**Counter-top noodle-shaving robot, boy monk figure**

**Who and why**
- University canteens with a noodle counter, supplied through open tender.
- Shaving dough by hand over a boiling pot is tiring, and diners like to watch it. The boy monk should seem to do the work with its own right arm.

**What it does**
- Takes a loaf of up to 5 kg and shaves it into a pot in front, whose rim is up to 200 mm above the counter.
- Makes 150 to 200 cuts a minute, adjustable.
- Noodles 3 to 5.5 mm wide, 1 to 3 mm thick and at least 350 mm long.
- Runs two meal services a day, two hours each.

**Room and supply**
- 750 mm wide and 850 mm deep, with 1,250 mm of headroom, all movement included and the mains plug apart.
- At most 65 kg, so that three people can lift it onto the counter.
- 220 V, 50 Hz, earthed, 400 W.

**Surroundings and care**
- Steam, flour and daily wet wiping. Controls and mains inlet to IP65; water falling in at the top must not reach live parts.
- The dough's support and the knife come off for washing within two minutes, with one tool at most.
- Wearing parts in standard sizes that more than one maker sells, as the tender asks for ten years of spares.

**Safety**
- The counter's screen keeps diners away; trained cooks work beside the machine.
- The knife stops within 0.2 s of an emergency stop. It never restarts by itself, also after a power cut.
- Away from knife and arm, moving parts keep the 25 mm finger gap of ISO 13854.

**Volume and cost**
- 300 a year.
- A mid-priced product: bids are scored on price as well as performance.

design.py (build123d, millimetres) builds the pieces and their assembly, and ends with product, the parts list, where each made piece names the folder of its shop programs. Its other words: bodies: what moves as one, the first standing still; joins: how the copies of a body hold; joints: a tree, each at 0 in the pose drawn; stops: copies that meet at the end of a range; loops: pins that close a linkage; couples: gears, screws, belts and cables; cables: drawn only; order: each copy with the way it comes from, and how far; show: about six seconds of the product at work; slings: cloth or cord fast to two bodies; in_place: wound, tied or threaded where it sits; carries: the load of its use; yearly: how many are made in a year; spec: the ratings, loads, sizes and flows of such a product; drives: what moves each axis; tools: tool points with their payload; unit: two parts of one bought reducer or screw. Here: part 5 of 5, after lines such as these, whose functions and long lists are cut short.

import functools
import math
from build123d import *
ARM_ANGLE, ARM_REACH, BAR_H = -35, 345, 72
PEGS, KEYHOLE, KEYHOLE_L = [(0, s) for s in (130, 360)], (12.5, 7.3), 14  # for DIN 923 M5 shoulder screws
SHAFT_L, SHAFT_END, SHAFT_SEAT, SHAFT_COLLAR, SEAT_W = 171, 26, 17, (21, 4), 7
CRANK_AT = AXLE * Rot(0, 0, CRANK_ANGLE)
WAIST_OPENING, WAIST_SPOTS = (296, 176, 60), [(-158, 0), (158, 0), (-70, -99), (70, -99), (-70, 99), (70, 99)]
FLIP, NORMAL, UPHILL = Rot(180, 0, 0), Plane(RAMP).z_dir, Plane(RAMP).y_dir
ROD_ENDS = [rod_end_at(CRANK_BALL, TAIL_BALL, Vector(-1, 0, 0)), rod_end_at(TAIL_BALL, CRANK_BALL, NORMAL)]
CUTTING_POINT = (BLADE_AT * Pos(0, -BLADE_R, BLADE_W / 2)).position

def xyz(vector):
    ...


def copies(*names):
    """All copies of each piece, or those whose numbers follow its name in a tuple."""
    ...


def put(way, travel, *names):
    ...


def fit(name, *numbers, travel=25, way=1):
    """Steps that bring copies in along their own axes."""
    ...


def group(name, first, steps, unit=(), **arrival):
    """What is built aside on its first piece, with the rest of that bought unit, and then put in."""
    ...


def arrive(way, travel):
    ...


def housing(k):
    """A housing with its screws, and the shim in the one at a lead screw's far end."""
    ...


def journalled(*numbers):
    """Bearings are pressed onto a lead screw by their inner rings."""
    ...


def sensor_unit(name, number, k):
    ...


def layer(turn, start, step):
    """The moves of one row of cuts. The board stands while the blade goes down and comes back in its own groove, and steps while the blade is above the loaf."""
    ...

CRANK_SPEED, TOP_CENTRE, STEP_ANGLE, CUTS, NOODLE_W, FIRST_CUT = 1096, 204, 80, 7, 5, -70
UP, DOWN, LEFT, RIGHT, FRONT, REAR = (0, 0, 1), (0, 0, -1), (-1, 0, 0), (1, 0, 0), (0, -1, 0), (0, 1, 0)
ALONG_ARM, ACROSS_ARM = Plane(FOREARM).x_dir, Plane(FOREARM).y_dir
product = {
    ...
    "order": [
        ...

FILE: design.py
        put(LEFT, 250, "Open bellows"), put(RIGHT, 80, "Folded bellows"),
        *group("column", "Pedestal", [
            *fit("Riser bush", travel=15), *housing(3), *group("lift motor", "Stepper", [put(DOWN, 25, "Motor pulley"), *fit("Pulley screw", 2)], ["Stepper shaft"], **arrive(UP, 30)),
            *fit("Nut strip", travel=12), *fit("Lift motor screw", travel=80),
            put(UP, 20, "Post"), *fit("Post screw", 1, 2, 3, 4), put(UP, 230, ("Post collar", 1)), *fit("Collar screw", 3), *sensor_unit("Long sensor", 1, 4),
            *group("carriage", "Carriage", [put(UP, 20, "Mast"), put(UP, 20, "Mast cap"), put(LEFT, 20, "Head plate"), put(UP, 20, "Switch dog"),
                                            put(DOWN, 150, "Lift screw", "Lift nut"), *fit("Lift nut screw"), *journalled(3, 4)], **arrive(UP, 250)),
            put(UP, 200, "Post bush"), *fit("Bush screw"), put(DOWN, 25, "Screw pulley"), *fit("Pulley screw", 1),
            {"put": copies("Belt"), "in_place": "wound"},  # an endless belt, laid on with the motor slid in, which is then drawn back
            put(UP, 20, ("Post collar", 2)), *fit("Collar screw", 4),
            *group("tie", "Tie plate", [put(UP, 12, "Tie bush", "Cable gland"), *housing(4), *sensor_unit("Long sensor", 2, 5)], **arrive(UP, 70)), *fit("Post screw", 5, 6, 7, 8)],
               path=[[0, 0, 105], [0, 500, 0]]),
        *fit("Pedestal bolt", travel=100), put(RIGHT, 15, "Neck"),
        *group("gearmotor", "Gearmotor", [*group("crank sensor", "Sensor bracket", sensor_unit("Short sensor", 3, 3), **arrive(RIGHT, 20)),
                                          *fit("Sensor bracket screw")], ["Gear output"], **arrive(RIGHT, 20)), *fit("Gearbox screw", travel=85),
        *group("shell", "Torso", [*fit("Waist nut"), *fit("Hatch nut"), put((0, -1, 1), 120, "Head"), put(RIGHT, 30, "Left arm"),
                                  *group("arm", "Upper arm", fit("Cover nut"), **arrive(LEFT, 30))], path=[[-22, 0, 0], [0, 0, 170], [0, -14, 0], [0, 0, 350]]),
        *({"put": copies(("Waist screw", k)), "path": [[0, 0, -28], [math.copysign(350, x), 0, 0]]} for k, (x, _) in enumerate(WAIST_SPOTS, 1)),  # the lift, wound up, leaves 160 for the driver
        {"put": copies("Waist bellows"), "in_place": "wound"},  # wrapped round the column, and closed at its hook-and-loop seam
        *fit("Levelling shim", travel=10), put(NORMAL, 20, "Holder"), *fit("Holder screw"),
        *group("crank", "Crank shaft", [
            put(LEFT, 40, "Crank bearing outer", "Crank bearing inner"), put(RIGHT, SHAFT_L, ("Shim", 3)),
            *group("boom", "Boom bracket", [put(LEFT, 20, "Boom"), put(LEFT, 25, "Boom cap"), put(NORMAL, 40, "Pivot post")], **arrive(LEFT, 35)),
            put(LEFT, 30, "Crank spacer"), put(-Plane(CRANK_AT).x_dir, 10, "Long key", "Short key"), put(LEFT, 20, "Crank"), put(-Plane(CRANK_AT).x_dir, 15, "Crank screw")], **arrive(LEFT, 260)),
        *fit("Boom screw"),
        *group("forearm", "Elbow hub", [
            put(-NORMAL, 50, ("Pivot bearing outer", 1), ("Pivot bearing inner", 1)), put(-NORMAL, 40, "Hub spacer"), put(-NORMAL, 40, "Pivot spacer"),
            put(-NORMAL, 20, ("Pivot bearing outer", 2), ("Pivot bearing inner", 2)), put(-NORMAL, 10, "Bore clip")], **arrive(NORMAL, 55)),
        put(NORMAL, 10, "Circlip"), *fit("Ball spacer", travel=10),
        *group("link", "Link rod", [*fit("Jam nut", travel=30, way=-1), *(put(-Plane(at).x_dir, 20, ("Rod end", k), ("Rod end ball", k)) for k, at in enumerate(ROD_ENDS, 1))], **arrive(LEFT, 80)),
        *fit("Ball washer", travel=10), *fit("Crank bolt", travel=40), *fit("Tail bolt", travel=45), put(LEFT, 90, "Arm cover"), *fit("Cover screw"),
        *group("hatch", "Hatch", [put(FRONT, 20, "Fan"), put(REAR, 20, "Fan filter"), *fit("Fan screw", travel=50), *fit("Fan nut")], **arrive(REAR, 45)), *fit("Hatch screw"),
        *group("bar", "Blade bar", [put(ALONG_ARM, 20, "Stem"), put(ALONG_ARM, 15, "Blade pin", "Blade stud"),
                                    put(-ALONG_ARM, 300, "Hand"), put(-NORMAL, 40, "Hand screw"), put(NORMAL, 40, "Hand nut")], **arrive(ALONG_ARM, 50)), *fit("Clamp screw", travel=30),
        {"put": copies("Sleeve"), "in_place": "threaded"},  # pulled on over the hand
        put(ALONG_ARM, 12, "Blade"), put(ALONG_ARM, 10, "Blade washer"), put(ALONG_ARM, 10, "Blade nut"),
        *group("board", "Dough board", [*fit("Wood insert"), *fit("Peg")], path=[xyz(UPHILL * KEYHOLE_L), xyz(NORMAL * 20)])],
    "show": [
        {"move": {"crank": TOP_CENTRE + STEP_ANGLE / 2}, "seconds": 0.4}, {"move": {"lift": -20, "traverse": FIRST_CUT}, "seconds": 1.4}, *layer(0, FIRST_CUT, -NOODLE_W),
        {"move": {"lift": -22, "traverse": FIRST_CUT}, "seconds": 0.5}, *layer(CUTS, FIRST_CUT, -NOODLE_W), {"move": {"lift": 0, "traverse": 0}, "seconds": 1.5}],
    "spec": {"grams": 50000, "volts": 220, "watts": 400, "size": [663, 741, 1010],
             "work": [{"drive": "crank", "by": "motor", "out": "swing", "travel": 90, "newtons": 20 * ARM_REACH, "rated": 11000}],
             "loads": [{"on": "Blade-1", "newtons": 20, "way": xyz(ACROSS_ARM), "at": xyz(CUTTING_POINT)}]}}
